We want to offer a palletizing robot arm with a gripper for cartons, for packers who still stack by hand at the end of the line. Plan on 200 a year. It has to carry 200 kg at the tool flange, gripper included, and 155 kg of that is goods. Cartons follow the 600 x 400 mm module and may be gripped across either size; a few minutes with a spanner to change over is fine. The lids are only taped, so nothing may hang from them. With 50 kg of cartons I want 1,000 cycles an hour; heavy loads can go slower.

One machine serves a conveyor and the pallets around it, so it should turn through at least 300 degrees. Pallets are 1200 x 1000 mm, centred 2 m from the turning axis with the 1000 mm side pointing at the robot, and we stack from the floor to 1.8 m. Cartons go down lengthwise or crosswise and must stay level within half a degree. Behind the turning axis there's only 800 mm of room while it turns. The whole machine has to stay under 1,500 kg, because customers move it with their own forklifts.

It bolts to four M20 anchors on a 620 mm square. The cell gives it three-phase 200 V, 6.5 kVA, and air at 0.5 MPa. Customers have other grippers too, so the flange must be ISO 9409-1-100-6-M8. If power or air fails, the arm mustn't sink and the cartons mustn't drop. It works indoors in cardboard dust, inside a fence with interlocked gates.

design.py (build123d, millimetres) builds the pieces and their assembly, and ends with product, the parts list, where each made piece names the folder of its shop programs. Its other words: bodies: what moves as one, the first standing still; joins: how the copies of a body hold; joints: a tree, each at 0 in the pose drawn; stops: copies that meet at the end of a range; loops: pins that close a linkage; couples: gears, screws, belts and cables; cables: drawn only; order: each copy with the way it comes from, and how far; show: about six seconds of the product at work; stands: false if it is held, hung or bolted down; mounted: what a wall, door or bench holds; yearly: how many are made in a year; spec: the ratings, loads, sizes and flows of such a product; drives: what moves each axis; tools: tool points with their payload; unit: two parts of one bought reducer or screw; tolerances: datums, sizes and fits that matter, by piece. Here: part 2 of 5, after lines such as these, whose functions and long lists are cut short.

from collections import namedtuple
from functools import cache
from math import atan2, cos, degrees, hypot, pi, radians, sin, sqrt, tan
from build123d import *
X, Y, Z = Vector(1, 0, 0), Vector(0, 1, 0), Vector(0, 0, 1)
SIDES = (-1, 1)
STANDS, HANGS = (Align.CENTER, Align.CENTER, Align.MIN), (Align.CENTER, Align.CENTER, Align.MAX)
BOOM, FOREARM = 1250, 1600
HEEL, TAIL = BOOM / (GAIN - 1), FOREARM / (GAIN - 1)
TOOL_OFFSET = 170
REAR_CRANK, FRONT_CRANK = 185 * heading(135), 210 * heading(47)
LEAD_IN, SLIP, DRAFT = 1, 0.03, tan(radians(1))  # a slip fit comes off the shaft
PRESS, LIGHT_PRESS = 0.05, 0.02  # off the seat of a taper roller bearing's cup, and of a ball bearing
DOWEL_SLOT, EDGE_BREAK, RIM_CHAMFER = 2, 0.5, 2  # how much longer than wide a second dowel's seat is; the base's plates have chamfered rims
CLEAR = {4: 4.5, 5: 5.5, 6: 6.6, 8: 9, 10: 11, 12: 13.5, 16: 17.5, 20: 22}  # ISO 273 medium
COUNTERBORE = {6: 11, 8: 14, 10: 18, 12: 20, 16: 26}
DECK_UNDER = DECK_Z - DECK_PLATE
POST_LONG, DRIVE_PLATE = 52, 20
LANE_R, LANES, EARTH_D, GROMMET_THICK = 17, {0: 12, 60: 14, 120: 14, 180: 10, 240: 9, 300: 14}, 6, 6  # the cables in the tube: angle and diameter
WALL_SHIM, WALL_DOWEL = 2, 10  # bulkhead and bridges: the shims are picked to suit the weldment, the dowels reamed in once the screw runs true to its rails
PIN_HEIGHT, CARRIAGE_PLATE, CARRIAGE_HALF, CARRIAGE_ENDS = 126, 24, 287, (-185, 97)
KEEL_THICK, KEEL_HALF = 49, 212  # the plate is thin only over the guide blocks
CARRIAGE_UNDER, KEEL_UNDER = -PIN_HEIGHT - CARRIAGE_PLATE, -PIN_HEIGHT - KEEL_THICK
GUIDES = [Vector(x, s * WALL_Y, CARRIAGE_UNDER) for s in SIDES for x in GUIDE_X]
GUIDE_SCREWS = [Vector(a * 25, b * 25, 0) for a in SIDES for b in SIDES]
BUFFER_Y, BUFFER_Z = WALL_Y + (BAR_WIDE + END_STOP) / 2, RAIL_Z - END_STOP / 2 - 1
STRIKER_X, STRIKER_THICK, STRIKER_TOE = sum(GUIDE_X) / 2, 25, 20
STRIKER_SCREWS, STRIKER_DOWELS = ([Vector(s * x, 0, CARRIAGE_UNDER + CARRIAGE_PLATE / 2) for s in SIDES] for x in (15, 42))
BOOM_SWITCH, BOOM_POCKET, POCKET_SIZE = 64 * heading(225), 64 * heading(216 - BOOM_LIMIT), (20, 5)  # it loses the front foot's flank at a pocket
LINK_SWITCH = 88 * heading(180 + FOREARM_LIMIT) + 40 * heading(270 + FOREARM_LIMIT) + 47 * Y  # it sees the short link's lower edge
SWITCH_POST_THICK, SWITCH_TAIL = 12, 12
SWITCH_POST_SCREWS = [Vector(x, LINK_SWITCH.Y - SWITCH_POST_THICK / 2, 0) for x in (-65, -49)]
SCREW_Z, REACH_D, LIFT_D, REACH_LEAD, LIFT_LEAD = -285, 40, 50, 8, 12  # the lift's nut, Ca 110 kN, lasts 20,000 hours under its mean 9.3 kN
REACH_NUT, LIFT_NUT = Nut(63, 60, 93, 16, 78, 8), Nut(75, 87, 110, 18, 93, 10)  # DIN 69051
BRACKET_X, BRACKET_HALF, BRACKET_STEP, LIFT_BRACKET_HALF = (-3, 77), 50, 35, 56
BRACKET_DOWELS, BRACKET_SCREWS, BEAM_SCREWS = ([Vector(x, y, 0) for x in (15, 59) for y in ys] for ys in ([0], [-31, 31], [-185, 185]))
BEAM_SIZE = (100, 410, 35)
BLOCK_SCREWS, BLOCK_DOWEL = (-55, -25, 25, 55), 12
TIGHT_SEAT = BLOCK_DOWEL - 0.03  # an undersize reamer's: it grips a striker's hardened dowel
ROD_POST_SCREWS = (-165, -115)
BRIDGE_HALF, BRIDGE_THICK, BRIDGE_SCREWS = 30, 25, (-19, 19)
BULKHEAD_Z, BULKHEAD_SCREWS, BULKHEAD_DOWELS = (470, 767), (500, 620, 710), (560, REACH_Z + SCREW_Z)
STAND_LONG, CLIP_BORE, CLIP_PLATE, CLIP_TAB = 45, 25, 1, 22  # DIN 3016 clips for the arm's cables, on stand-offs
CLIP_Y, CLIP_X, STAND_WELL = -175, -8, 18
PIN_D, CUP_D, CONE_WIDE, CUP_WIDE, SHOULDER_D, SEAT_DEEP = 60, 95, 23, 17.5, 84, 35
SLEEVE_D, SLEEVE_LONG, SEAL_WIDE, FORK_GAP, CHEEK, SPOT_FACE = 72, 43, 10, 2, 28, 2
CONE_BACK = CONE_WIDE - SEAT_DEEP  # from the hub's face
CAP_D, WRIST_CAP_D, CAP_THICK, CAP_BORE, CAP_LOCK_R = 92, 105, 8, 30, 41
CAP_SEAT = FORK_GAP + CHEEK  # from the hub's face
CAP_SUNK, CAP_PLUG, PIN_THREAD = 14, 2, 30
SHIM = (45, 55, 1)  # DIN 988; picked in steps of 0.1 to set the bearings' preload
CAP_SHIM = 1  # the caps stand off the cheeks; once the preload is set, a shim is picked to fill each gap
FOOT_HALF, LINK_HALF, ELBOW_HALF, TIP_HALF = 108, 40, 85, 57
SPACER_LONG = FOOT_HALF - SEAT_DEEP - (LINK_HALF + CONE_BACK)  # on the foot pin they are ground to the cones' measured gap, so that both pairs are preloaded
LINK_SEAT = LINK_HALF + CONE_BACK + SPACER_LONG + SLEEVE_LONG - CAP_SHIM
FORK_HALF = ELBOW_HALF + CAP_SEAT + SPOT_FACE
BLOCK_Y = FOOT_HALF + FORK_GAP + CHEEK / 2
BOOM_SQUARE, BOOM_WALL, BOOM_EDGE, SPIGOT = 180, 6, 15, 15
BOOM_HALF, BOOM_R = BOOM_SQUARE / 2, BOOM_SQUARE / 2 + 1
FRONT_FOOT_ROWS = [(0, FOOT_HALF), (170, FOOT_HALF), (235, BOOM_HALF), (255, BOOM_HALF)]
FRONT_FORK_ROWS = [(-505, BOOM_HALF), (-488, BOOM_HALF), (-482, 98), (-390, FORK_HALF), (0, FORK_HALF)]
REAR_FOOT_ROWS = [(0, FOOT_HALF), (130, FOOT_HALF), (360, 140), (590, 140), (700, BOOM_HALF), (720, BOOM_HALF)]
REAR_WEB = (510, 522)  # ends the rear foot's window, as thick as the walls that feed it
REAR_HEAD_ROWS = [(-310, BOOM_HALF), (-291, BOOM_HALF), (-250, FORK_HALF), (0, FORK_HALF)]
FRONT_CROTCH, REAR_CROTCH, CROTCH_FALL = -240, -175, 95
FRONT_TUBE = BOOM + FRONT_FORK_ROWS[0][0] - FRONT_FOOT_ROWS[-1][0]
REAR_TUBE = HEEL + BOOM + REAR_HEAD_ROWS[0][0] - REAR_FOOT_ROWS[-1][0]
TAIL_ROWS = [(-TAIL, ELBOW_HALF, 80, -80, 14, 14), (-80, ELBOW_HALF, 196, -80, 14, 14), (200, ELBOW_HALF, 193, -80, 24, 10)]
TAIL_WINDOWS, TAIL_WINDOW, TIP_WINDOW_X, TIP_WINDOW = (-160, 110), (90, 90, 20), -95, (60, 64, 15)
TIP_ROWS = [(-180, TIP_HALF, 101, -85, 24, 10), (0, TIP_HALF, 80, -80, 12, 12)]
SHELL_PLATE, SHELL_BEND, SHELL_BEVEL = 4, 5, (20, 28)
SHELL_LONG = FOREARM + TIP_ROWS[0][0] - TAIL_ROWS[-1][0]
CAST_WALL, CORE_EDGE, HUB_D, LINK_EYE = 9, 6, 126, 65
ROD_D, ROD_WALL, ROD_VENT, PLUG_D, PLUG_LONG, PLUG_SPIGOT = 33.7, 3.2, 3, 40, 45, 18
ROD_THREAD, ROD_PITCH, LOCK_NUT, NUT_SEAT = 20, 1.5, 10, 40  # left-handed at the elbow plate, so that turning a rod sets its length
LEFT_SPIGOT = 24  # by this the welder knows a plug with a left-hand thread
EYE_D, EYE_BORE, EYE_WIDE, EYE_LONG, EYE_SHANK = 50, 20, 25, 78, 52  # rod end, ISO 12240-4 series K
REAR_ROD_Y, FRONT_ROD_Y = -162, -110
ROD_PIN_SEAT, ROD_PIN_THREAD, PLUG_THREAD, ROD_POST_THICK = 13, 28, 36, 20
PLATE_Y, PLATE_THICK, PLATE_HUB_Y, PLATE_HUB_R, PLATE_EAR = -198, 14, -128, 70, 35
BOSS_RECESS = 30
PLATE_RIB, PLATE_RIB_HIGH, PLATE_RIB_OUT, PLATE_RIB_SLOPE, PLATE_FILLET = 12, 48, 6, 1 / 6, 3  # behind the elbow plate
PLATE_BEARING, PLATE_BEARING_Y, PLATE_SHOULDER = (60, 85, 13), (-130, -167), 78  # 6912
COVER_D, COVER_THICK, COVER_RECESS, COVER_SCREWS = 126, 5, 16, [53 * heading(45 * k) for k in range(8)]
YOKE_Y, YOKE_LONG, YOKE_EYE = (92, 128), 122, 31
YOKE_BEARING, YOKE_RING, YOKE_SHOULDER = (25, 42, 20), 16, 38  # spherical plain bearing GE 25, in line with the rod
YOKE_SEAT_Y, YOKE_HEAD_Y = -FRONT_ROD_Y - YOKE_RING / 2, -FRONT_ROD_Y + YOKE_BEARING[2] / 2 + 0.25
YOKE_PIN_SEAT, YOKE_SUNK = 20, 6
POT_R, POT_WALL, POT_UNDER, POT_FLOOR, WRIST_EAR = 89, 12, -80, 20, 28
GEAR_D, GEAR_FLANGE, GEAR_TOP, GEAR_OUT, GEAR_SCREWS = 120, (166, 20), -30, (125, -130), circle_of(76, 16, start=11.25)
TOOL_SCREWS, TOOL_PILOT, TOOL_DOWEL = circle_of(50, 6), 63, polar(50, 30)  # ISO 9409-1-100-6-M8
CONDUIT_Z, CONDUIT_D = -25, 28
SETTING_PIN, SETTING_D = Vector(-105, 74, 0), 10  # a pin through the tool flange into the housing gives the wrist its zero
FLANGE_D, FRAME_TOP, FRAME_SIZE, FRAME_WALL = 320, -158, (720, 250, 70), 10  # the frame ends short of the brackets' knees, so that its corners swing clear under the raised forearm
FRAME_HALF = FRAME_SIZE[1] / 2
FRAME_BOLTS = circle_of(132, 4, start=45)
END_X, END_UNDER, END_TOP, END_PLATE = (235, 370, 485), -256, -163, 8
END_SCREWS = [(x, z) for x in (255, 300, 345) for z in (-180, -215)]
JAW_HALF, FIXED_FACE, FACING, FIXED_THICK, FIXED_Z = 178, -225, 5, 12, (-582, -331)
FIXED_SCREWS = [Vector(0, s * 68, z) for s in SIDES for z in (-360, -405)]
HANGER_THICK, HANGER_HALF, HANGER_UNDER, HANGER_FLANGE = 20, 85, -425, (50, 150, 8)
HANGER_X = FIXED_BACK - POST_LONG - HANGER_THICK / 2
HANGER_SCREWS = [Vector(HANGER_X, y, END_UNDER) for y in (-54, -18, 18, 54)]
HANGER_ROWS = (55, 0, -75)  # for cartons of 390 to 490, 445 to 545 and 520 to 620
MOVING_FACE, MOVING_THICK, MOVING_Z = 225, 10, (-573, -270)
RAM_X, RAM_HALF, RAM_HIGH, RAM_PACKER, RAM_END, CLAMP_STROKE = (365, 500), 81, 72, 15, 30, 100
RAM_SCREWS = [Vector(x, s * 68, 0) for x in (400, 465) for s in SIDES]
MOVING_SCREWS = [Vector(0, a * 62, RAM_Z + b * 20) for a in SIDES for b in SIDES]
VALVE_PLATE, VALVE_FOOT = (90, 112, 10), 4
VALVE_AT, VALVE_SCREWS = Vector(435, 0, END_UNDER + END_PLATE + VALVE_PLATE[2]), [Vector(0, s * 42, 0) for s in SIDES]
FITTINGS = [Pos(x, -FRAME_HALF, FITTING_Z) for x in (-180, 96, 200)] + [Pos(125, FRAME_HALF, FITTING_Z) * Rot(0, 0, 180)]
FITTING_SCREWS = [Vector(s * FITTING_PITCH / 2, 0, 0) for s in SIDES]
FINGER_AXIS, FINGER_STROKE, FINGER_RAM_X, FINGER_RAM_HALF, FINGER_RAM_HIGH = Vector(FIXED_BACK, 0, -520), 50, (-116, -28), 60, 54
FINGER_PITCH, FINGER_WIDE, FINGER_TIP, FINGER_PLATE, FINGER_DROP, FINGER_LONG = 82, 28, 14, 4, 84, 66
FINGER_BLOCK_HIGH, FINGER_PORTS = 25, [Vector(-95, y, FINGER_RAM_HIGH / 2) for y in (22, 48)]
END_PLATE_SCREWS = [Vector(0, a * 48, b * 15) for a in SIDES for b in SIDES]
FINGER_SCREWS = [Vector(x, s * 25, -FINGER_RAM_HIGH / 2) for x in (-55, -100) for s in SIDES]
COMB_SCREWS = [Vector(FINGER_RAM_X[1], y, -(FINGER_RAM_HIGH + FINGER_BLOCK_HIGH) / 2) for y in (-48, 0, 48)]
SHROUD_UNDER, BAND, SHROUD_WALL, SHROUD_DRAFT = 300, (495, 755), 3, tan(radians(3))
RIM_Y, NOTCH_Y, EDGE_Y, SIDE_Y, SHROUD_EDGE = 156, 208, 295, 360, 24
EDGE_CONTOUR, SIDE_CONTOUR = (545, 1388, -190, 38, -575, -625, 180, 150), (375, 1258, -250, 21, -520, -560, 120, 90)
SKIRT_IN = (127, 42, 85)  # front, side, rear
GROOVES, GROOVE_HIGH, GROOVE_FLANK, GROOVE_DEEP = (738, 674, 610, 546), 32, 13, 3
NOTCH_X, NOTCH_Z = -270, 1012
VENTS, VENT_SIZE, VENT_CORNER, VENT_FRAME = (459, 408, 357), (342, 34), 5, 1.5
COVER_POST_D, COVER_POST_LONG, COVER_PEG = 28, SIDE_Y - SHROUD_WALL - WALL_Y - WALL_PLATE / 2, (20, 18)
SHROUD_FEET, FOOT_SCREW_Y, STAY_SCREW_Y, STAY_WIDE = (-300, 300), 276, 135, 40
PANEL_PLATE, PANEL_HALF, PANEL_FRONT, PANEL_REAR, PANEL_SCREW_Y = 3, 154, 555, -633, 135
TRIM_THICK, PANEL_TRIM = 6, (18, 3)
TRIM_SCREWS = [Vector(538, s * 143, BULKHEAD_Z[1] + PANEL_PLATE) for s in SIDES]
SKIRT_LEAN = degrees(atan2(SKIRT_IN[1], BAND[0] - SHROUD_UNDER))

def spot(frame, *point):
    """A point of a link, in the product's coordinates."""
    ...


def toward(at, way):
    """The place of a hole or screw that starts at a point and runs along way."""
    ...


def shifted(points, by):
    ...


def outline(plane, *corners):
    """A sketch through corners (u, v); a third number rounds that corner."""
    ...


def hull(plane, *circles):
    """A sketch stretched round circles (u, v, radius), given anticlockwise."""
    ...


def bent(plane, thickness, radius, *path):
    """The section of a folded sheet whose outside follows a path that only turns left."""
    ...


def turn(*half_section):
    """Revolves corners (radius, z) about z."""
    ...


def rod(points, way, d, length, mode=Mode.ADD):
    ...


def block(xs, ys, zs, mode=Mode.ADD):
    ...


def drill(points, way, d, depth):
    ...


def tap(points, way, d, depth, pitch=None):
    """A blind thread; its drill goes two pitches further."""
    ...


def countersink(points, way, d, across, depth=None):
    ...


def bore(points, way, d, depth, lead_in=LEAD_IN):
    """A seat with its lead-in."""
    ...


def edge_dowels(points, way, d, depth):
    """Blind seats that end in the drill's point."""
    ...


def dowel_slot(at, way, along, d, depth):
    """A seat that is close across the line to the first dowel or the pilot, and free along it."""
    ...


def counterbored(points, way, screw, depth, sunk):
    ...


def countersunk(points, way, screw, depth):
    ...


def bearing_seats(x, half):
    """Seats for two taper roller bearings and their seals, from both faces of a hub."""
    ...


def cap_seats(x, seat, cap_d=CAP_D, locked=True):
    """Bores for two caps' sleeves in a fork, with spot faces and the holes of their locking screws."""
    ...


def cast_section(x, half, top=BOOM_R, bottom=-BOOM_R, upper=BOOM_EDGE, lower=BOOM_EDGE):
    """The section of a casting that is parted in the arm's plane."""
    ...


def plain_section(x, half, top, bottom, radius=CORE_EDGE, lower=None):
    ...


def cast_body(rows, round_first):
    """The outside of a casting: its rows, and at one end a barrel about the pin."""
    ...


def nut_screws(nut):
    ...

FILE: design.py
def wall_shim(ends, wide, holes):
    with BuildPart() as part:
        block(ends, (-wide / 2, wide / 2), (-WALL_SHIM / 2, WALL_SHIM / 2))
        drill([(u, 0, WALL_SHIM / 2) for u in holes], -Z, CLEAR[10], WALL_SHIM)
    return part.part


@cache
def make_bridge_shim():
    return wall_shim((-BRIDGE_HALF, BRIDGE_HALF), BRIDGE_THICK, (0, *BRIDGE_SCREWS))


@cache
def make_bulkhead_shim():
    return wall_shim(BULKHEAD_Z, DRIVE_PLATE, BULKHEAD_SCREWS + BULKHEAD_DOWELS)


# ---------------------------------------------------------------- Carriages

@cache
def make_carriage_plate():
    """Its keel keeps guide blocks and nut square under the couple of pin and screw."""
    (rear, front), half = CARRIAGE_ENDS, CARRIAGE_HALF
    with BuildPart() as part:
        extrude(outline(Plane.XY, (front, -half, 8), (front, half, 8), (rear, half, 8), (rear, 152, 8), (-74, 152, 8), (-74, -35, 4), (-34, -35, 8), (-34, -70, 8), (-74, -70, 4),
                        (-74, -152, 8), (rear, -152, 8), (rear, -half, 8)), -KEEL_THICK)  # the notch takes the arm's cables
        for side in SIDES:
            block(CARRIAGE_ENDS, (side * KEEL_HALF, side * half), (-KEEL_THICK, -CARRIAGE_PLATE), Mode.SUBTRACT)
        drill([(g.X + p.X, g.Y + p.Y, 0) for g in GUIDES for p in GUIDE_SCREWS], -Z, CLEAR[8], CARRIAGE_PLATE)
        drill(BRACKET_SCREWS + BEAM_SCREWS, -Z, CLEAR[16], KEEL_THICK)
        drill(SWITCH_POST_SCREWS, -Z, CLEAR[6], KEEL_THICK)
        drill([(CLIP_X, CLIP_Y, 0)], -Z, 6, CARRIAGE_PLATE)
        drill([(CLIP_X, CLIP_Y, -KEEL_THICK)], Z, STAND_WELL, KEEL_THICK - CARRIAGE_PLATE)
        drill([(x, s * BLOCK_Y, 0) for x in BLOCK_SCREWS for s in SIDES], -Z, CLEAR[12], KEEL_THICK)
        bore([(0, s * BLOCK_Y, 0) for s in SIDES] + BRACKET_DOWELS, -Z, BLOCK_DOWEL, KEEL_THICK, 0.5)
        drill([(x, REAR_ROD_Y - (EYE_WIDE + ROD_POST_THICK) / 2, 0) for x in ROD_POST_SCREWS], -Z, CLEAR[12], KEEL_THICK)
        for side in SIDES:
            edge = (STRIKER_X, side * half, PIN_HEIGHT)
            tap(shifted(STRIKER_SCREWS, edge), -side * Y, 12, 24)
            edge_dowels(shifted(STRIKER_DOWELS, edge), -side * Y, TIGHT_SEAT, 18)
    return part.part


@cache
def make_striker():
    """Hangs from the carriage's edge between two buffers. The round seat takes the blow, and with the slot its couple; both are blind, so no dowel walks out."""
    toe = BUFFER_Z - 14
    side = [(STRIKER_TOE, toe, 3), (STRIKER_TOE, BUFFER_Z + 26), (58, CARRIAGE_UNDER - 8), (58, -PIN_HEIGHT, 3)]
    with BuildPart() as part:
        extrude(outline(Plane.XZ, *side, *[(-x, *rest) for x, *rest in side[::-1]]), -STRIKER_THICK)
        drill(STRIKER_SCREWS, Y, CLEAR[12], STRIKER_THICK)
        bore(STRIKER_DOWELS[:1], Y, BLOCK_DOWEL, 18, 0.5)
        dowel_slot(STRIKER_DOWELS[1], Y, X, BLOCK_DOWEL, 18)
    return part.part


@cache
def make_carriage_beam():
    """Behind the lift's plate, it leads the couple of pin and nut out to the guides."""
    deep = BEAM_SIZE[2]
    with BuildPart() as part:
        with Locations((sum(BRACKET_X) / 2, 0)):
            Box(*BEAM_SIZE, align=HANGS)
        drill(BRACKET_SCREWS, -Z, CLEAR[16], deep)
        drill(BEAM_SCREWS, -Z, 16, deep)
        drill([(x, s * BLOCK_Y, 0) for x in BLOCK_SCREWS[2:] for s in SIDES], -Z, COUNTERBORE[12], 13)
        bore(BRACKET_DOWELS, -Z, BLOCK_DOWEL, deep, 0.5)
        countersink(shifted(BRACKET_DOWELS, -deep * Z), Z, BLOCK_DOWEL, BLOCK_DOWEL + 1)
    return part.part


@cache
def make_switch_post():
    foot, (x, y, z) = -PIN_HEIGHT, LINK_SWITCH
    with BuildPart() as part:
        extrude(outline(Plane.XZ.offset(-y), (-74, foot), (-40, foot), (-40, foot + 20), (x + 10, foot + 26, 4), (x + 10, z + 11, 6), (x - 10, z + 11, 6), (x - 10, z - 14), (-74, foot + 26)), SWITCH_POST_THICK)
        drill([LINK_SWITCH], -Y, 12, SWITCH_POST_THICK)
        tap(shifted(SWITCH_POST_SCREWS, foot * Z), Z, 6, 14)
    return part.part


@cache
def make_shaft_block():
    """Holds one end of a boom's pin; the cap lies on its +y face."""
    with BuildPart() as part:
        extrude(outline(Plane.XZ, (-70, -PIN_HEIGHT), (70, -PIN_HEIGHT), (70, -80), (52, 52, 50), (-52, 52, 50), (-70, -80)), CHEEK / 2, both=True)
        bore([(0, CHEEK / 2, 0)], -Y, SLEEVE_D, CHEEK)
        tap([(0, CHEEK / 2, -CAP_LOCK_R)], -Y, 5, 10)
        drill([BOOM_SWITCH + CHEEK / 2 * Y], -Y, 12, CHEEK)
        tap([(x, 0, -PIN_HEIGHT) for x in BLOCK_SCREWS], Z, 12, 25)
        bore([(0, 0, -PIN_HEIGHT)], Z, BLOCK_DOWEL, 20, 0.5)
    return part.part


def nut_bracket(nut, half, top):
    """Its origin lies on the screw, in the face for the nut's flange."""
    long, foot = BRACKET_X[1] - BRACKET_X[0], (-BRACKET_X[1], 0, top)
    block((-long, 0), (-half, half), (-half, top))
    bore([(0, 0, 0)], -X, nut.d, long)
    tap([(0, p.X, p.Y) for p in nut_screws(nut)], -X, nut.screw, 22)
    tap(shifted(BRACKET_SCREWS, foot), -Z, 16, 30)
    first, second = shifted(BRACKET_DOWELS, foot)
    bore([first], -Z, BLOCK_DOWEL, 18, 0.5)
    dowel_slot(second, -Z, X, BLOCK_DOWEL, 18)


@cache
def make_nut_bracket():
    with BuildPart() as part:
        nut_bracket(REACH_NUT, BRACKET_HALF, KEEL_UNDER - SCREW_Z)
        block((-100, -REACH_NUT.long), (-BRACKET_HALF, BRACKET_HALF), (-BRACKET_HALF, BRACKET_STEP), Mode.SUBTRACT)  # passes over the bridge
    return part.part


@cache
def make_lift_bracket():
    with BuildPart() as part:
        nut_bracket(LIFT_NUT, LIFT_BRACKET_HALF, KEEL_UNDER - BEAM_SIZE[2] - SCREW_Z)
    return part.part


@cache
def make_rod_post():
    """Holds the rear tie rod's lower eye, at its origin."""
    under = -PIN_HEIGHT - REAR_CRANK.Z
    feet = [x - REAR_CRANK.X for x in ROD_POST_SCREWS]
    with BuildPart() as part:
        extrude(outline(Plane.XZ, (feet[0] - 20, under), (feet[1] + 20, under), (27, 27, 24), (-25, 27, 24)), ROD_POST_THICK)
        bore([(0, 0, 0)], -Y, EYE_BORE, ROD_PIN_SEAT, 0.5)
        countersunk([(0, -ROD_POST_THICK, 0)], Y, 10, ROD_POST_THICK)
        tap([(x, -ROD_POST_THICK / 2, under) for x in feet], Z, 12, 25)
    return part.part


# ---------------------------------------------------------------- Pins and caps

def pin_half(hub_half):
    """A shim lies between a pin's end and the floor of its cap."""
    return hub_half + CONE_BACK + CAP_BORE - SHIM[2]


def pivot_pin(low, high):
    r = (PIN_D - SLIP) / 2
    with BuildPart() as part:
        turn((0, low), (r - LEAD_IN, low), (r, low + LEAD_IN), (r, high - LEAD_IN), (r - LEAD_IN, high), (0, high))
        tap([(0, 0, high)], -Z, 12, PIN_THREAD)
        tap([(0, 0, low)], Z, 12, PIN_THREAD)
    return part.part


@cache
def make_foot_pin():
    return pivot_pin(-pin_half(FOOT_HALF), pin_half(FOOT_HALF))


@cache
def make_tail_pin():
    return pivot_pin(-pin_half(ELBOW_HALF), pin_half(ELBOW_HALF))


@cache
def make_elbow_pin():
    return pivot_pin(PLATE_BEARING_Y[1] - PLATE_BEARING[2] + SHIM[2], pin_half(ELBOW_HALF))


@cache
def make_wrist_pin():
    return pivot_pin(-pin_half(TIP_HALF), pin_half(TIP_HALF))


def cap(d):
    """Its sleeve centres the pin in the cheek, runs in the seal and bears on the cone."""
    r = (SLEEVE_D - SLIP) / 2
    turn((0, -SLEEVE_LONG), (r - LEAD_IN, -SLEEVE_LONG), (r, LEAD_IN - SLEEVE_LONG), (r, 0), (d / 2, 0), (d / 2, CAP_THICK - 1), (d / 2 - 1, CAP_THICK), (0, CAP_THICK))


@cache
def make_pivot_cap():
    with BuildPart() as part:
        cap(CAP_D)
        bore([(0, 0, -SLEEVE_LONG)], Z, PIN_D, CAP_BORE)
        counterbored([(0, 0, CAP_THICK)], -Z, 12, SLEEVE_LONG, CAP_SUNK)
        drill([(CAP_LOCK_R, 0, CAP_THICK)], -Z, CLEAR[5], CAP_THICK)
    return part.part


@cache
def make_wrist_cap():
    with BuildPart() as part:
        cap(WRIST_CAP_D)
        bore([(0, 0, -SLEEVE_LONG)], Z, PIN_D, CAP_BORE)
        counterbored([(0, 0, CAP_THICK)], -Z, 12, SLEEVE_LONG, CAP_SUNK)
    return part.part


@cache
def make_elbow_sleeve():
    nose = -PLATE_BEARING_Y[0] - ELBOW_HALF - CAP_SEAT - CAP_SHIM
    with BuildPart() as part:  # behind the elbow plate
        cap(CAP_D)
        rod([(0, 0, nose)], -Z, 68, nose)
        bore([(0, 0, -SLEEVE_LONG)], Z, PIN_D, SLEEVE_LONG + nose)
        drill([(CAP_LOCK_R, 0, CAP_THICK)], -Z, CLEAR[5], CAP_THICK)
    return part.part


@cache
def make_cap_shim():
    with BuildPart() as part:
        Cylinder(CAP_D / 2, CAP_SHIM, align=HANGS)
        drill([(0, 0, 0)], -Z, SLEEVE_D + 0.5, CAP_SHIM)
        drill([(CAP_LOCK_R, 0, 0)], -Z, CLEAR[5], CAP_SHIM)
    return part.part


def spacer(d, length):
    inner, r = PIN_D / 2 + 0.05, d / 2
    with BuildPart() as part:
        turn((inner, 0), (r - LEAD_IN, 0), (r, LEAD_IN), (r, length - LEAD_IN), (r - LEAD_IN, length), (inner, length))
    return part.part


@cache
def make_link_spacer():
    return spacer(SLEEVE_D - SLIP, SPACER_LONG)


@cache
def make_plate_spacer():
    return spacer(68, PLATE_BEARING_Y[0] - PLATE_BEARING[2] - PLATE_BEARING_Y[1])


@cache
def make_keeper():
    with BuildPart() as part:
        turn((0, 0), (34, 0), (34, 9), (33, 10), (0, 10))
        countersunk([(0, 0, 10)], -Z, 12, 10)
    return part.part


# ---------------------------------------------------------------- Booms: cast ends welded to a square tube

BOOM_INNER = BOOM_HALF - BOOM_WALL - 1  # the spigot that enters the tube
BOOM_ROOM = BOOM_INNER - CAST_WALL


def boom_end(rows, round_first):
    with BuildPart() as part:
        add(cast_body(rows, round_first))
        extrude(plain_section(rows[-1 if round_first else 0][0], BOOM_INNER, BOOM_INNER, -BOOM_INNER, 12), SPIGOT if round_first else -SPIGOT)
    return part.part


def boom_room(*stations):
    """The hollow of a boom's casting, through stations (x, half width, half height)."""
    return [plain_section(x, half, high, -high) for x, half, high in stations]


def crotch(peak, back=0):
    """The roof between a fork's cheeks, and all that lies beyond it."""
    fall = CROTCH_FALL * 110 / BOOM_R
    return outline(Plane.XZ, (peak - back, 0, 30), (peak - back - fall, -110), (120, -110), (120, 110), (peak - back - fall, 110))


def fork_room(rows, peak):
    start, inner = rows[0][0], BOOM_R - CAST_WALL - 2
    with BuildPart() as part:
        loft(boom_room((start - SPIGOT - 10, BOOM_ROOM, BOOM_ROOM), (start + 15, BOOM_ROOM, BOOM_ROOM), *[(x + 6, half - 14, inner) for x, half in rows[2:-1]], (peak, FORK_HALF - 14, inner)), ruled=True)
        extrude(crotch(peak, 16), FORK_HALF, both=True, mode=Mode.SUBTRACT)
        extrude(crotch(peak), ELBOW_HALF + FORK_GAP, both=True)
        rod([(peak + 10, 0, 0)], -X, 80, 75)  # cable way
        extrude(outline(Plane.XZ, (peak + 15, -68, 15), (-72, -68, 15), (-72, 68, 15), (peak + 15, 68, 15)), FORK_HALF - 14, both=True)
    return part.part


@cache
def front_fork_casting():
    return boom_end(FRONT_FORK_ROWS, False), fork_room(FRONT_FORK_ROWS, FRONT_CROTCH)


@cache
def rear_head_casting():
    return boom_end(REAR_HEAD_ROWS, False), fork_room(REAR_HEAD_ROWS, REAR_CROTCH)


def fork(skin, room):
    with BuildPart() as part:
        add(skin)
        add(room, mode=Mode.SUBTRACT)
        cap_seats(0, ELBOW_HALF + CAP_SEAT)
    return part.part


@cache
def make_front_fork():
    return fork(*front_fork_casting())


@cache
def make_rear_head():
    return fork(*rear_head_casting())


@cache
def front_foot_casting():
    end, inner, gap = FRONT_FOOT_ROWS[-1][0], BOOM_R - CAST_WALL - 2, FOOT_HALF - SEAT_DEEP - 10
    with BuildPart() as room:
        loft(boom_room((0, FOOT_HALF - 12, inner), (165, FOOT_HALF - 12, inner), (235, BOOM_ROOM, BOOM_ROOM), (end + SPIGOT + 10, BOOM_ROOM, BOOM_ROOM)), ruled=True)
        revolve(plain_section(0, FOOT_HALF - 12, inner, -inner).split(Plane.XY), Axis((0, 0, 0), -Y), 180)
        rod([(0, -FOOT_HALF, 0)], Y, HUB_D - 6, 2 * FOOT_HALF, Mode.SUBTRACT)
        rod([(0, -gap, 0)], Y, HUB_D, 2 * gap)
        extrude(outline(Plane.XZ, (-110, -45), (210, -45), (210, 110), (-110, 110)), gap, both=True)  # for the short link and the cables
    return boom_end(FRONT_FOOT_ROWS, True), room.part


@cache
def make_front_foot():
    skin, room = front_foot_casting()
    with BuildPart() as part:
        add(skin)
        add(room, mode=Mode.SUBTRACT)
        bearing_seats(0, FOOT_HALF)
        drill([BOOM_POCKET + FOOT_HALF * Y], -Y, *POCKET_SIZE)  # for the angle switch
    return part.part


@cache
def rear_foot_casting():
    end, inner = REAR_FOOT_ROWS[-1][0], BOOM_R - CAST_WALL - 3
    (_, narrow), (knee, _), (swell, wide), (shoulder, _) = REAR_FOOT_ROWS[:4]
    window = [(-110, narrow - 40), (knee, narrow - 40), (swell, wide - 40), (REAR_WEB[0], wide - 40, 20)]
    with BuildPart() as room:
        extrude(outline(Plane.XY, *[(x, -y, *r) for x, y, *r in window], *window[::-1]), 110, both=True)
        loft(boom_room((80, narrow - 12, inner), (knee, narrow - 12, inner), (swell, wide - 12, inner), (REAR_WEB[0], wide - 12, inner)), ruled=True)
        loft(boom_room((REAR_WEB[1], wide - 12, inner), (shoulder - 2, wide - 12, inner), (700, BOOM_ROOM, BOOM_ROOM), (end + SPIGOT + 10, BOOM_ROOM, BOOM_ROOM)), ruled=True)
        rod([(REAR_WEB[0] - 10, 0, 0)], X, 100, 30)
        rod([(0, -narrow, 0)], Y, HUB_D - 14, 2 * narrow, Mode.SUBTRACT)
        for side in SIDES:
            rod([(HEEL, side * 74, 0)], side * Y, 110, 70, Mode.SUBTRACT)
    return boom_end(REAR_FOOT_ROWS, True), room.part


@cache
def make_rear_foot():
    skin, room = rear_foot_casting()
    with BuildPart() as part:
        add(skin)
        add(room, mode=Mode.SUBTRACT)
        bearing_seats(0, FOOT_HALF)
        drill([(0, -FOOT_HALF, 0)], Y, SHOULDER_D, 2 * FOOT_HALF)
        cap_seats(HEEL, LINK_SEAT)
    return part.part


def boom_tube(length):
    with BuildPart() as part:
        with BuildSketch(Plane.YZ):
            RectangleRounded(BOOM_SQUARE, BOOM_SQUARE, BOOM_EDGE)
            RectangleRounded(BOOM_SQUARE - 2 * BOOM_WALL, BOOM_SQUARE - 2 * BOOM_WALL, BOOM_EDGE - BOOM_WALL, mode=Mode.SUBTRACT)
        extrude(amount=length)
    return part.part


@cache
def make_front_tube():
    return boom_tube(FRONT_TUBE)


@cache
def make_rear_tube():
    return boom_tube(REAR_TUBE)


@cache
def link_casting():
    with BuildPart() as part:
        for x in (0, TAIL):
            revolve(outline(Plane.XY, (x, -LINK_HALF), (x + LINK_EYE - 1, -LINK_HALF, 4), (x + LINK_EYE, 0), (x + LINK_EYE - 1, LINK_HALF, 4), (x, LINK_HALF)), Axis((x, 0, 0), Y))
        extrude(cast_section(0, 16, 40, -40, 6, 6), TAIL)
    return part.part


@cache
def make_short_link():
    with BuildPart() as part:
        add(link_casting())
        for x in (0, TAIL):
            bearing_seats(x, LINK_HALF)
    return part.part


# ---------------------------------------------------------------- Forearm: cast tail and tip, two folded shells

def forearm_room(rows):
    """Its corners follow the outside's, so that they are no thicker than the walls that feed them."""
    wall = CAST_WALL + 1
    return [plain_section(x, half - CAST_WALL, top - wall - 1, bottom + wall, upper - 7, lower - 7) for x, half, top, bottom, upper, lower in rows]


def opening(x, z, long, wide, radius):
    return outline(Plane.XY.offset(z), *[(x + a * long / 2, b * wide / 2, radius) for a, b in ((-1, -1), (1, -1), (1, 1), (-1, 1))])


@cache
def tail_casting():
    end = TAIL_ROWS[-1]
    with BuildPart() as room:
        loft(forearm_room([*TAIL_ROWS, (end[0] + 20, *end[1:])]), ruled=True)
        rod([(x, -ELBOW_HALF, 0) for x in (-TAIL, 0)], Y, HUB_D - 10, 2 * ELBOW_HALF, Mode.SUBTRACT)
        for x in TAIL_WINDOWS:  # core windows in the underside; the cables enter by the front one
            extrude(opening(x, -100, *TAIL_WINDOW), 40)
    return cast_body(TAIL_ROWS, True), room.part


@cache
def make_forearm_tail():
    skin, room = tail_casting()
    with BuildPart() as part:
        add(skin)
        add(room, mode=Mode.SUBTRACT)
        for x in (-TAIL, 0):
            bearing_seats(x, ELBOW_HALF)
            drill([(x, -ELBOW_HALF, 0)], Y, SHOULDER_D, 2 * ELBOW_HALF)
    return part.part


@cache
def tip_casting():
    start, end = TIP_ROWS
    with BuildPart() as room:
        loft(forearm_room([(start[0] - 20, *start[1:]), start, end]), ruled=True)
        rod([(0, -TIP_HALF, 0)], Y, 2 * (end[2] - CAST_WALL - 2), 2 * TIP_HALF, Mode.SUBTRACT)
        extrude(opening(TIP_WINDOW_X, 55, *TIP_WINDOW), 60)  # cable way
    return cast_body(TIP_ROWS, False), room.part


@cache
def make_forearm_tip():
    skin, room = tip_casting()
    with BuildPart() as part:
        add(skin)
        add(room, mode=Mode.SUBTRACT)
        bearing_seats(0, TIP_HALF)
        drill([(0, -TIP_HALF, 0)], Y, SHOULDER_D, 2 * TIP_HALF)
    return part.part


def window_grommet(window, hole):
    """Keeps the arm's cables off a cast edge; they go in by its slit."""
    long, wide, radius = window
    with BuildPart() as part:
        with BuildSketch():
            RectangleRounded(long, wide, radius)
            Circle(hole / 2, mode=Mode.SUBTRACT)
            Rectangle(3, wide, align=(Align.CENTER, Align.MIN), mode=Mode.SUBTRACT)
        extrude(amount=GROMMET_THICK)
    return part.part


@cache
def make_tail_grommet():
    return window_grommet(TAIL_WINDOW, CLIP_BORE)


@cache
def make_tip_grommet():
    return window_grommet(TIP_WINDOW, 48)


def shell_block(inset):
    """The forearm's middle, from its seam to one side, less an inset."""
    ends = []
    for x, (_, half, top, bottom, *_), bevel in zip((0, SHELL_LONG), (TAIL_ROWS[-1], TIP_ROWS[0]), SHELL_BEVEL):
        half, top, bottom, bevel = half - inset, top - 1 - inset, bottom + 1 + inset, bevel - inset * (2 - sqrt(2))
        ends.append(outline(Plane.YZ.offset(x), (0, bottom), (half, bottom), (half, top - bevel), (half - bevel, top), (0, top)))
    with BuildPart() as part:
        loft(ends, ruled=True)
        fillet([e for e in part.edges() if e.length > SHELL_LONG - 1 and e.center().Y > 1], SHELL_BEND + SHELL_PLATE - inset)
    return part.part


@cache
def make_forearm_far_shell():
    with BuildPart() as part:
        add(shell_block(0))
        add(shell_block(SHELL_PLATE), mode=Mode.SUBTRACT)
    return part.part


@cache
def make_forearm_near_shell():
    with BuildPart() as part:
        add(make_forearm_far_shell())
        mirror(about=Plane.XZ, mode=Mode.REPLACE)
    return part.part


# ---------------------------------------------------------------- Elbow plate and tie rods

PLATE_INNER = PLATE_Y + PLATE_THICK

def plate_rib(start, aside, slope=0):
    """It runs beside the line from start to the front boss, and may fall toward start."""
    run = FRONT_CRANK - start
    with BuildPart() as part:
        with BuildSketch(Plane(start + PLATE_INNER * Y, x_dir=run, z_dir=Y)):
            with Locations((run.length / 2, aside)):
                Rectangle(run.length, PLATE_RIB)
        extrude(amount=PLATE_RIB_HIGH, taper=1.5)
        if slope:
            split(bisect_by=Plane(FRONT_CRANK + (PLATE_INNER + PLATE_RIB_HIGH) * Y, z_dir=slope * run.normalized() - Y))
    return part.part


@cache
def elbow_plate_casting():
    """Parted at its outer face. Two ribs brace the tall front boss against its rod."""
    face = Plane.XZ.offset(-PLATE_Y)
    rear, front = ((crank.X, crank.Z) for crank in (REAR_CRANK, FRONT_CRANK))
    with BuildPart() as part:
        plate = hull(face, (0, 0, PLATE_HUB_R), (*front, PLATE_EAR), (*rear, PLATE_EAR)) - outline(face, (-44, 74, 18), (58, 70, 22), (96, 130, 22), (-44, 114, 18))
        extrude(plate.face(), PLATE_THICK, dir=Y, taper=1.5)
        for at, d, end in ((Vector(), 126, PLATE_HUB_Y), (FRONT_CRANK, 48, FRONT_ROD_Y - EYE_WIDE / 2), (REAR_CRANK, 44, REAR_ROD_Y - EYE_WIDE / 2)):
            with Locations(toward(at + PLATE_INNER * Y, Y)):
                Cone(d / 2 - 1.5 * DRAFT * (end - PLATE_INNER), d / 2, end - PLATE_INNER, align=HANGS)
        add([plate_rib(Vector(), PLATE_RIB_OUT), plate_rib(REAR_CRANK, -PLATE_RIB_OUT, PLATE_RIB_SLOPE)])
        inner_face = part.faces().filter_by_position(Axis.Y, PLATE_INNER - 0.1, PLATE_INNER + 0.1)[0]
        fillet(part.edges(Select.NEW) + inner_face.inner_wires().sort_by(SortBy.LENGTH)[-1].edges(), PLATE_FILLET)
    return part.part


@cache
def make_elbow_plate():
    seat, wide = PLATE_BEARING[1] - LIGHT_PRESS, PLATE_BEARING[2]
    with BuildPart() as part:
        add(elbow_plate_casting())
        bore([PLATE_HUB_Y * Y], -Y, seat, PLATE_HUB_Y - PLATE_BEARING_Y[0] + wide)
        bore([PLATE_Y * Y], Y, seat, PLATE_BEARING_Y[1] - PLATE_Y)
        drill([PLATE_Y * Y], Y, PLATE_SHOULDER, PLATE_HUB_Y - PLATE_Y)
        tap(shifted(COVER_SCREWS, PLATE_Y * Y), Y, 6, 14)
        for crank, y in ((REAR_CRANK, REAR_ROD_Y), (FRONT_CRANK, FRONT_ROD_Y)):
            bore([crank + (y - EYE_WIDE / 2) * Y], -Y, EYE_BORE, ROD_PIN_SEAT, 0.5)
        countersunk([REAR_CRANK + PLATE_Y * Y], Y, 10, 30)
        drill([FRONT_CRANK + PLATE_Y * Y], Y, CLEAR[10], 80)
        drill([FRONT_CRANK + PLATE_Y * Y], Y, BOSS_RECESS, 8)
    return part.part


@cache
def make_hub_cover():
    """Its spigot holds the outer bearing against its shoulder."""
    spigot, r = PLATE_BEARING_Y[1] - PLATE_BEARING[2] - PLATE_Y, PLATE_BEARING[1] / 2 - 0.1
    with BuildPart() as part:
        turn((0, COVER_RECESS - spigot), (38, COVER_RECESS - spigot), (38, -spigot), (r - LEAD_IN, -spigot), (r, LEAD_IN - spigot), (r, 0), (COVER_D / 2, 0), (COVER_D / 2, COVER_THICK - 1), (COVER_D / 2 - 1, COVER_THICK), (0, COVER_THICK))
        drill([(p.X, p.Z, 0) for p in COVER_SCREWS], Z, CLEAR[6], COVER_THICK)
    return part.part


@cache
def make_rod_pin():
    r, long = (EYE_BORE - SLIP) / 2, EYE_WIDE + ROD_PIN_SEAT - 1
    with BuildPart() as part:
        turn((0, -long), (r - 0.5, -long), (r, 0.5 - long), (r, 0), (14, 0), (14, 4.5), (13.5, 5), (0, 5))
        tap([(0, 0, -long)], Z, 10, ROD_PIN_THREAD)
    return part.part


def rod_plug(spigot):
    r, bore_r = PLUG_D / 2, ROD_D / 2 - ROD_WALL - 0.1
    with BuildPart() as part:
        turn((0, 0), (r - 1, 0), (r, 1), (r, PLUG_LONG - 12), (ROD_D / 2, PLUG_LONG), (bore_r, PLUG_LONG), (bore_r, PLUG_LONG + spigot - 1), (bore_r - 1, PLUG_LONG + spigot), (0, PLUG_LONG + spigot))
        tap([(0, 0, 0)], Z, ROD_THREAD, PLUG_THREAD, ROD_PITCH)
    return part.part


@cache
def make_rod_plug():
    return rod_plug(PLUG_SPIGOT)


@cache
def make_left_plug():
    return rod_plug(LEFT_SPIGOT)


YOKE_SHANK = YOKE_LONG + 2 * LOCK_NUT


def rod_tube(length):
    with BuildPart() as part:
        turn((ROD_D / 2 - ROD_WALL, 0), (ROD_D / 2, 0), (ROD_D / 2, length), (ROD_D / 2 - ROD_WALL, length))
        drill([(ROD_D / 2, 0, 60)], -X, ROD_VENT, 2 * ROD_WALL)  # vent for welding
    return part.part


@cache
def make_rear_rod():
    return rod_tube(BOOM - 2 * (EYE_SHANK + PLUG_LONG))


@cache
def make_front_rod():
    return rod_tube(FOREARM - EYE_SHANK - YOKE_SHANK - 2 * PLUG_LONG)


@cache
def yoke_casting():
    inner, outer = YOKE_Y
    rows = [(-YOKE_LONG - SPOT_FACE, outer, 38, -22, 8, 8), (-86, outer, 45, -25, 8, 8), (-68, outer, 45, -25, 8, 8), (-32, outer, 28, -27, 8, 8), (0, outer, YOKE_EYE, -YOKE_EYE, 8, 8)]
    with BuildPart() as room:
        extrude(outline(Plane.XZ, (-140, -50), (50, -50), (50, 60), (-55, 60), (-55, 22, 5), (-82, 13, 10), (-140, 13)), inner, both=True)
        extrude(outline(Plane.XY, (-140, -70), (-YOKE_LONG - SPOT_FACE - 1, -70), (-100, 85, 80), (-52, outer + 2), (-52, outer + 15), (-140, outer + 15)), 60, both=True)
    return cast_body(rows, False), room.part


@cache
def make_yoke():
    skin, room = yoke_casting()
    with BuildPart() as part:
        add(skin)
        add(room, mode=Mode.SUBTRACT)
        for side in SIDES:
            bore([(0, side * YOKE_Y[1], 0)], -side * Y, YOKE_BEARING[1] - LIGHT_PRESS, YOKE_Y[1] - YOKE_SEAT_Y)
            drill([(0, side * YOKE_Y[1], 0)], -side * Y, YOKE_SHOULDER, YOKE_Y[1] - YOKE_Y[0])
        drill([(-YOKE_LONG, FRONT_ROD_Y, 0)], -X, NUT_SEAT, SPOT_FACE)
        tap([(-YOKE_LONG, FRONT_ROD_Y, 0)], X, ROD_THREAD, 32, ROD_PITCH)
    return part.part


@cache
def make_yoke_pin():
    r, long = (YOKE_BEARING[0] - SLIP) / 2, YOKE_HEAD_Y - POT_R + YOKE_PIN_SEAT
    with BuildPart() as part:
        turn((0, -long), (r - 0.5, -long), (r, 0.5 - long), (r, 0), (15, 0), (15, 3.5), (14.5, 4), (0, 4))
        counterbored([(0, 0, 4)], -Z, 10, long + 4, YOKE_SUNK + 4)
    return part.part


# ---------------------------------------------------------------- Wrist

@cache
def wrist_casting():
    front, gap = TOOL_OFFSET + POT_R, TIP_HALF + FORK_GAP
    side = hull(Plane.XZ, (0, 0, 59), (55, POT_UNDER + 20, 21), (front + 10, POT_UNDER + 20, 21), (front + 10, -25, 20), (FRONT_CRANK.X, FRONT_CRANK.Z, WRIST_EAR)).face()
    with BuildPart() as skin:
        extrude(side, POT_R, both=True, taper=1)
        with BuildSketch(Plane.XY.offset(POT_UNDER - 10)):
            with Locations((TOOL_OFFSET - 150, 0)):
                SlotCenterToCenter(300, 2 * POT_R)
        extrude(amount=300, mode=Mode.INTERSECT)
    with BuildPart() as room:
        extrude(outline(Plane.XZ, (-80, -110), (85, -110), (85, POT_UNDER + POT_FLOOR), (TOOL_OFFSET, POT_UNDER + POT_FLOOR), (TOOL_OFFSET, 220), (-80, 220)), gap, both=True)
        rod([(TOOL_OFFSET, 0, POT_UNDER + POT_FLOOR)], Z, 2 * (POT_R - POT_WALL), 170)
        block((TOOL_OFFSET - 10, front + 10), (-gap, gap), (90, 220))
    return skin.part, room.part


@cache
def make_wrist_housing():
    skin, room = wrist_casting()
    under = Vector(TOOL_OFFSET, 0, POT_UNDER + 2)
    with BuildPart() as part:
        add(skin)
        add(room, mode=Mode.SUBTRACT)
        cap_seats(0, TIP_HALF + CAP_SEAT, WRIST_CAP_D, locked=False)
        drill([under], -Z, GEAR_FLANGE[0] + 2, 10)
        bore([under], Z, GEAR_D, POT_FLOOR)
        tap(shifted(GEAR_SCREWS, under), Z, 6, 13)
        for side in SIDES:
            bore([FRONT_CRANK + side * POT_R * Y], -side * Y, YOKE_BEARING[0], YOKE_PIN_SEAT, 0.5)
            drill([FRONT_CRANK + side * POT_R * Y], -side * Y, CLEAR[10], POT_R - TIP_HALF)
        drill([(TOOL_OFFSET + POT_R, 0, CONDUIT_Z)], -X, 25, POT_WALL + 3)
        drill([under + SETTING_PIN + 12 * Z], -Z, SETTING_D, 20)
    return part.part


@cache
def make_tool_flange():
    thick = GEAR_OUT[1] - FRAME_TOP
    with BuildPart() as part:
        turn((0, -thick), (FLANGE_D / 2 - 1, -thick), (FLANGE_D / 2, 1 - thick), (FLANGE_D / 2, -12), (FLANGE_D / 2 - 6, -6), (90, -6), (84, 0), (TOOL_PILOT / 2 - SLIP, 0),
             (TOOL_PILOT / 2 - SLIP, 4), (TOOL_PILOT / 2 - SLIP - LEAD_IN, 5), (0, 5))
        counterbored(shifted(TOOL_SCREWS, -thick * Z), Z, 8, thick, 11)
        dowel_slot(TOOL_DOWEL, -Z, TOOL_DOWEL, 8, 12)
        drill(shifted(FRAME_BOLTS, -thick * Z), Z, CLEAR[12], thick)
        bore([SETTING_PIN - thick * Z], Z, SETTING_D, thick, 0.5)
    return part.part


# ---------------------------------------------------------------- Hand

@cache
def make_hand_frame():
    long, _, high = FRAME_SIZE
    with BuildPart() as part:
        block((-long / 2, long / 2), (-FRAME_HALF, FRAME_HALF), (-high, 0))
        block((-long / 2, long / 2), (FRAME_WALL - FRAME_HALF, FRAME_HALF - FRAME_WALL), (-high, -FRAME_WALL), Mode.SUBTRACT)
        drill(FRAME_BOLTS, -Z, CLEAR[12], FRAME_WALL)
        drill([*TOOL_SCREWS, SETTING_PIN], -Z, COUNTERBORE[8], FRAME_WALL)  # lets the tool screws and the setting pin through
        for side in SIDES:
            drill([(end * x, side * FRAME_HALF, z - FRAME_TOP) for x, z in END_SCREWS for end in SIDES], -side * Y, 8, FRAME_WALL)
        for at in FITTINGS:
            drill([spot(at, p) - FRAME_TOP * Z for p in FITTING_SCREWS], spot(at, Y) - at.position, 5, FRAME_WALL)
    return part.part


@cache
def make_end_bracket():
    """Either end of the frame: one carries the cylinder and the valves, the other the hanger."""
    (inner, knee, outer), half = END_X, FRAME_HALF + END_PLATE
    with BuildPart() as part:
        extrude(bent(Plane.YZ.offset(inner), END_PLATE, 10, (-half, END_TOP), (-half, END_UNDER), (half, END_UNDER), (half, END_TOP)), outer - inner)
        extrude(outline(Plane.XZ, (knee, END_TOP), (outer, END_UNDER + 30), (outer, END_TOP)), half, both=True, mode=Mode.SUBTRACT)
        drill([(x, -half, z) for x, z in END_SCREWS], Y, CLEAR[8], 2 * half)
        drill(shifted(RAM_SCREWS, END_UNDER * Z) + [(-p.X - row, p.Y, p.Z) for p in HANGER_SCREWS for row in HANGER_ROWS], Z, CLEAR[10], END_PLATE)
        drill(shifted(VALVE_SCREWS, (VALVE_AT.X, 0, END_UNDER)), Z, 5, END_PLATE)
    return part.part


@cache
def make_ram_packer():
    with BuildPart() as part:
        extrude(outline(Plane.XY, (380, -100, 6), (END_X[2] + 5, -100, 6), (END_X[2] + 5, 100, 6), (380, 100, 6)), RAM_PACKER)
        drill(RAM_SCREWS, Z, CLEAR[10], RAM_PACKER)
        drill(shifted(VALVE_SCREWS, VALVE_AT.X * X), Z, CLEAR[10], RAM_PACKER)  # clears the valve screws' tips
    return part.part


@cache
def make_valve_plate():
    with BuildPart() as part:
        extrude(opening(5, 0, *VALVE_PLATE[:2], 4), -VALVE_PLATE[2])
        drill(VALVE_SCREWS, -Z, CLEAR[5], VALVE_PLATE[2])
    return part.part


def moving_jaw_outline():
    low, top = MOVING_Z
    return outline(Plane.YZ, (-JAW_HALF, low, 12), (JAW_HALF, low, 12), (JAW_HALF, top - 70, 12), (93, top, 12), (-93, top, 12), (-JAW_HALF, top - 70, 12))


@cache
def make_moving_plate():
    with BuildPart() as part:
        extrude(moving_jaw_outline(), MOVING_THICK)
        chamfer(part.faces().filter_by(Plane.YZ).edges(), EDGE_BREAK)
        countersunk(MOVING_SCREWS, X, 10, MOVING_THICK)
    return part.part


@cache
def make_moving_facing():
    with BuildPart() as part:
        extrude(moving_jaw_outline(), FACING)
        drill(MOVING_SCREWS, X, 24, FACING)
    return part.part


@cache
def make_hanger_flange():
    with BuildPart() as part:
        extrude(opening(HANGER_X, END_UNDER, *HANGER_FLANGE[:2], 4), -HANGER_FLANGE[2])
        drill(HANGER_SCREWS, -Z, CLEAR[10], HANGER_FLANGE[2])
    return part.part


@cache
def make_hanger():
    half, top = HANGER_THICK / 2, END_UNDER - HANGER_FLANGE[2]
    with BuildPart() as part:
        extrude(outline(Plane.YZ, (-HANGER_HALF, HANGER_UNDER, 8), (HANGER_HALF, HANGER_UNDER, 8), (HANGER_HALF, -340), (70, -325), (70, top), (-70, top), (-70, -325), (-HANGER_HALF, -340)), half, both=True)
        tap([(0, p.Y, top) for p in HANGER_SCREWS], -Z, 10, 28)
        drill(shifted(FIXED_SCREWS, half * X), -X, 12, HANGER_THICK)
    return part.part


def fixed_jaw_outline():
    low, top = FIXED_Z
    return outline(Plane.YZ, (-JAW_HALF, low, 5), (JAW_HALF, low, 5), (JAW_HALF, top, 5), (-JAW_HALF, top, 5))


@cache
def make_fixed_plate():
    with BuildPart() as part:
        extrude(fixed_jaw_outline(), FIXED_THICK)
        chamfer(part.faces().filter_by(Plane.YZ).edges(), EDGE_BREAK)
        countersunk(shifted(FIXED_SCREWS, FIXED_THICK * X), -X, 12, FIXED_THICK)
        countersunk(shifted(END_PLATE_SCREWS, (FIXED_THICK, 0, FINGER_AXIS.Z)), -X, 8, FIXED_THICK)  # under the facing
    return part.part


@cache
def make_facing():
    with BuildPart() as part:
        extrude(fixed_jaw_outline(), FACING)
        drill(FIXED_SCREWS, X, 29, FACING)
    return part.part


@cache
def make_finger_comb():
    """Five tapered fingers that slide in under the carton."""
    back, half, top, notch = FINGER_RAM_X[1], 2 * FINGER_PITCH + FINGER_WIDE / 2, FINGER_RAM_HIGH / 2, FINGER_RAM_HALF + 2
    root, tip = (FINGER_PITCH - FINGER_WIDE) / 2, (FINGER_PITCH - FINGER_TIP) / 2
    with BuildPart() as part:
        extrude(bent(Plane.XZ, FINGER_PLATE, 6, (back, top), (back, -FINGER_DROP), (FINGER_LONG, -FINGER_DROP)), half, both=True)
        for k in range(-3, 3):
            y = (k + 0.5) * FINGER_PITCH
            extrude(outline(Plane.XY.offset(-FINGER_DROP), (back, y - root), (0, y - root), (FINGER_LONG, y - tip), (FINGER_LONG, y + tip), (0, y + root), (back, y + root)), 24, mode=Mode.SUBTRACT)
        block((back, 0), (-notch, notch), (-top, top), Mode.SUBTRACT)
        for side in SIDES:
            extrude(outline(Plane.YZ, (side * half, top - 20), (side * half, top), (side * (half - 30), top)), back, mode=Mode.SUBTRACT)
        drill(COMB_SCREWS, X, CLEAR[8], FINGER_PLATE)
    return part.part


@cache
def make_finger_block():
    """Carries the comb under the cylinder's body."""
    top = -FINGER_RAM_HIGH / 2
    with BuildPart() as part:
        block(FINGER_RAM_X, (-FINGER_RAM_HALF, FINGER_RAM_HALF), (top - FINGER_BLOCK_HIGH, top))
        drill(FINGER_SCREWS, -Z, CLEAR[8], FINGER_BLOCK_HIGH)
        tap(COMB_SCREWS, -X, 8, 20)
    return part.part


# ---------------------------------------------------------------- Shroud

def contour(y, front, top, brow, sag, rear_top, rear, brow_r, rear_r, grow=0):
    """The shroud's side view at one distance from the arm's plane, carried on below its lower edge."""
    low = SHROUD_UNDER - 40
    with BuildSketch() as sketch:
        with BuildLine():
            Polyline((brow, top), (rear_top, top), (rear, BAND[1]), (rear, low), (front, low), (front, BAND[1]))
            SagittaArc((front, BAND[1]), (brow, top), -sag)
        make_face()
        for corner, radius in (((brow, top), brow_r), ((rear_top, top), rear_r), ((front, BAND[1]), 70), ((rear, BAND[1]), 300)):
            fillet(sketch.vertices().sort_by_distance(corner)[0], radius)
        if grow:
            offset(amount=grow, kind=Kind.INTERSECTION)
    return Plane.XZ.offset(-y) * sketch.face()


def band_plan(z, inset):
    """The plan of the grooved band, moved inward."""
    lean, y = (EDGE_Y - 100) * SHROUD_DRAFT, 100
    front, rear = EDGE_CONTOUR[0], EDGE_CONTOUR[5]
    with BuildSketch() as sketch:
        Polygon((front + lean, y), (front, EDGE_Y), (SIDE_CONTOUR[0], SIDE_Y), (SIDE_CONTOUR[5], SIDE_Y), (rear, EDGE_Y), (rear - lean, y), align=None)
        offset(amount=-inset, kind=Kind.INTERSECTION)
        fillet(sketch.vertices().filter_by_position(Axis.Y, RIM_Y, SIDE_Y + 5), SHROUD_EDGE + 2 - inset)
    return Plane.XY.offset(z) * sketch.face()


def grooved(body, inset):
    """The body with the band's four grooves; inset is how far its face lies inside the shroud's."""
    wider, slope = inset * tan(atan2(GROOVE_DEEP, GROOVE_FLANK) / 2), GROOVE_DEEP / GROOVE_FLANK
    lip, floor = GROOVE_HIGH / 2 + wider + 1 / slope, GROOVE_HIGH / 2 - GROOVE_FLANK + wider
    with BuildPart() as groove:
        block((-700, 700), (120, 400), (-lip, lip))
        loft([band_plan(z, inset + deep) for z, deep in ((-lip, -1), (-floor, GROOVE_DEEP), (floor, GROOVE_DEEP), (lip, -1))], ruled=True, mode=Mode.SUBTRACT)
    with BuildPart() as part:
        add(body)
        with Locations(*[(0, 0, z) for z in GROOVES]):
            add(groove.part, mode=Mode.SUBTRACT)
    return part.part


@cache
def shroud_form(inset):
    """The far half as a solid, so far inside its outer face, carried on past its rim and its lower edge."""
    beyond, edge, drop = RIM_Y - 30, EDGE_Y - 0.6 * inset, BAND[0] - SHROUD_UNDER
    skirt = [((EDGE_CONTOUR[0], EDGE_Y), (drop, drop * SHROUD_DRAFT, -SKIRT_IN[0])), ((0, SIDE_Y), (0, drop, -SKIRT_IN[1])), ((EDGE_CONTOUR[5], EDGE_Y), (-drop, drop * SHROUD_DRAFT, -SKIRT_IN[2]))]
    with BuildPart() as part:
        loft([*(contour(y, *EDGE_CONTOUR, grow=(EDGE_Y - y) * SHROUD_DRAFT - inset) for y in (beyond, edge)), contour(SIDE_Y - inset, *SIDE_CONTOUR, grow=-0.28 * inset)], ruled=True)
        for corner, normal in skirt:
            split(bisect_by=Plane((*corner, BAND[0]), z_dir=normal).offset(-inset), keep=Keep.BOTTOM)
        creases = [e for e in part.edges() if e.center().Z < BAND[0] + 5 or e.bounding_box().size.Y < 1]
        fillet([e for e in creases if e.center().Z > SHROUD_UNDER and e.center().Y > RIM_Y], SHROUD_EDGE - inset)
    return grooved(part.part, inset)


@cache
def make_far_shroud():
    with BuildPart() as part:
        add(shroud_form(0))
        add(shroud_form(SHROUD_WALL), mode=Mode.SUBTRACT)
        block((-700, 700), (RIM_Y, 400), (SHROUD_UNDER, 1500), Mode.INTERSECT)
        with BuildSketch(Plane.XZ.offset(-SIDE_Y)):
            with Locations(*[(0, z) for z in VENTS]):
                RectangleRounded(*VENT_SIZE, VENT_CORNER)
        extrude(amount=60, mode=Mode.SUBTRACT)
    return part.part


@cache
def make_near_shroud():
    with BuildPart() as part:
        add(make_far_shroud())
        block((NOTCH_X, 700), (0, NOTCH_Y), (NOTCH_Z, 1500), Mode.SUBTRACT)  # for the rear tie rod and its post
        mirror(about=Plane.XZ, mode=Mode.REPLACE)
    return part.part


def trim(xs, zs):
    with BuildPart() as part:
        extrude(contour(0, *EDGE_CONTOUR, grow=9.5), TRIM_THICK / 2, both=True)
        extrude(contour(0, *EDGE_CONTOUR, grow=-1.5), TRIM_THICK / 2, both=True, mode=Mode.SUBTRACT)
        block(xs, (-10, 10), zs, Mode.INTERSECT)
    return part.part


@cache
def make_upper_trim():
    return trim((NOTCH_X + 1, 700), (NOTCH_Z + 1, 1500))


@cache
def make_lower_trim():
    return trim((0, 700), (BULKHEAD_Z[1] + 8, NOTCH_Z))


@cache
def make_panel_trim():
    wide, thick = PANEL_TRIM
    with BuildPart() as part:
        Box(wide, 2 * (RIM_Y - TRIM_THICK), thick, align=STANDS)
        drill([p.Y * Y for p in TRIM_SCREWS], Z, CLEAR[5], thick)
    return part.part


@cache
def make_cover_post():
    r, long = COVER_PEG[0] / 2, COVER_PEG[1]
    with BuildPart() as part:
        turn((0, -long), (r - 3, -long), (r, 5 - long), (r, 0), (COVER_POST_D / 2, 0), (COVER_POST_D / 2, COVER_POST_LONG), (0, COVER_POST_LONG))
    return part.part


def inside_skirt(z):
    return SIDE_Y - (BAND[0] - z) * tan(radians(SKIRT_LEAN)) - SHROUD_WALL / cos(radians(SKIRT_LEAN)), z


@cache
def make_shroud_foot():
    under = DECK_UNDER - PANEL_PLATE
    with BuildPart() as part:
        extrude(bent(Plane.YZ, PANEL_PLATE, 4, (FOOT_SCREW_Y - 12, under), inside_skirt(under), inside_skirt(under + 50)), 40, both=True)
        drill([(0, FOOT_SCREW_Y, under)], Z, CLEAR[6], PANEL_PLATE)
    return part.part


@cache
def make_shroud_stay():
    side = SIDE_Y - SHROUD_WALL
    with BuildPart() as part:
        extrude(bent(Plane.YZ, PANEL_PLATE, 4, (side, -70), (side, PANEL_PLATE), (STAY_SCREW_Y - 12, PANEL_PLATE)), STAY_WIDE / 2, both=True)
        drill([STAY_SCREW_Y * Y], Z, CLEAR[6], PANEL_PLATE)
    return part.part


VENT_PITCH = (VENTS[0] - VENTS[1]) / cos(radians(SKIRT_LEAN))


@cache
def make_vent_frame():
    long, high = VENT_SIZE
    with BuildPart() as part:
        with BuildSketch():
            RectangleRounded(long + 30, 2 * VENT_PITCH + high + 24, 10)
            with GridLocations(0, VENT_PITCH, 1, len(VENTS)):
                RectangleRounded(long, high, VENT_CORNER, mode=Mode.SUBTRACT)
        extrude(amount=-VENT_FRAME)
    return part.part


@cache
def make_vent_screen():
    with BuildPart() as part:
        with BuildSketch():
            RectangleRounded(VENT_SIZE[0] + 30, 2 * VENT_PITCH + VENT_SIZE[1] + 24, 5)
            with GridLocations(14, VENT_PITCH, 24, 3):
                SlotOverall(30, 4, rotation=90, mode=Mode.SUBTRACT)
        extrude(amount=1)
    return part.part
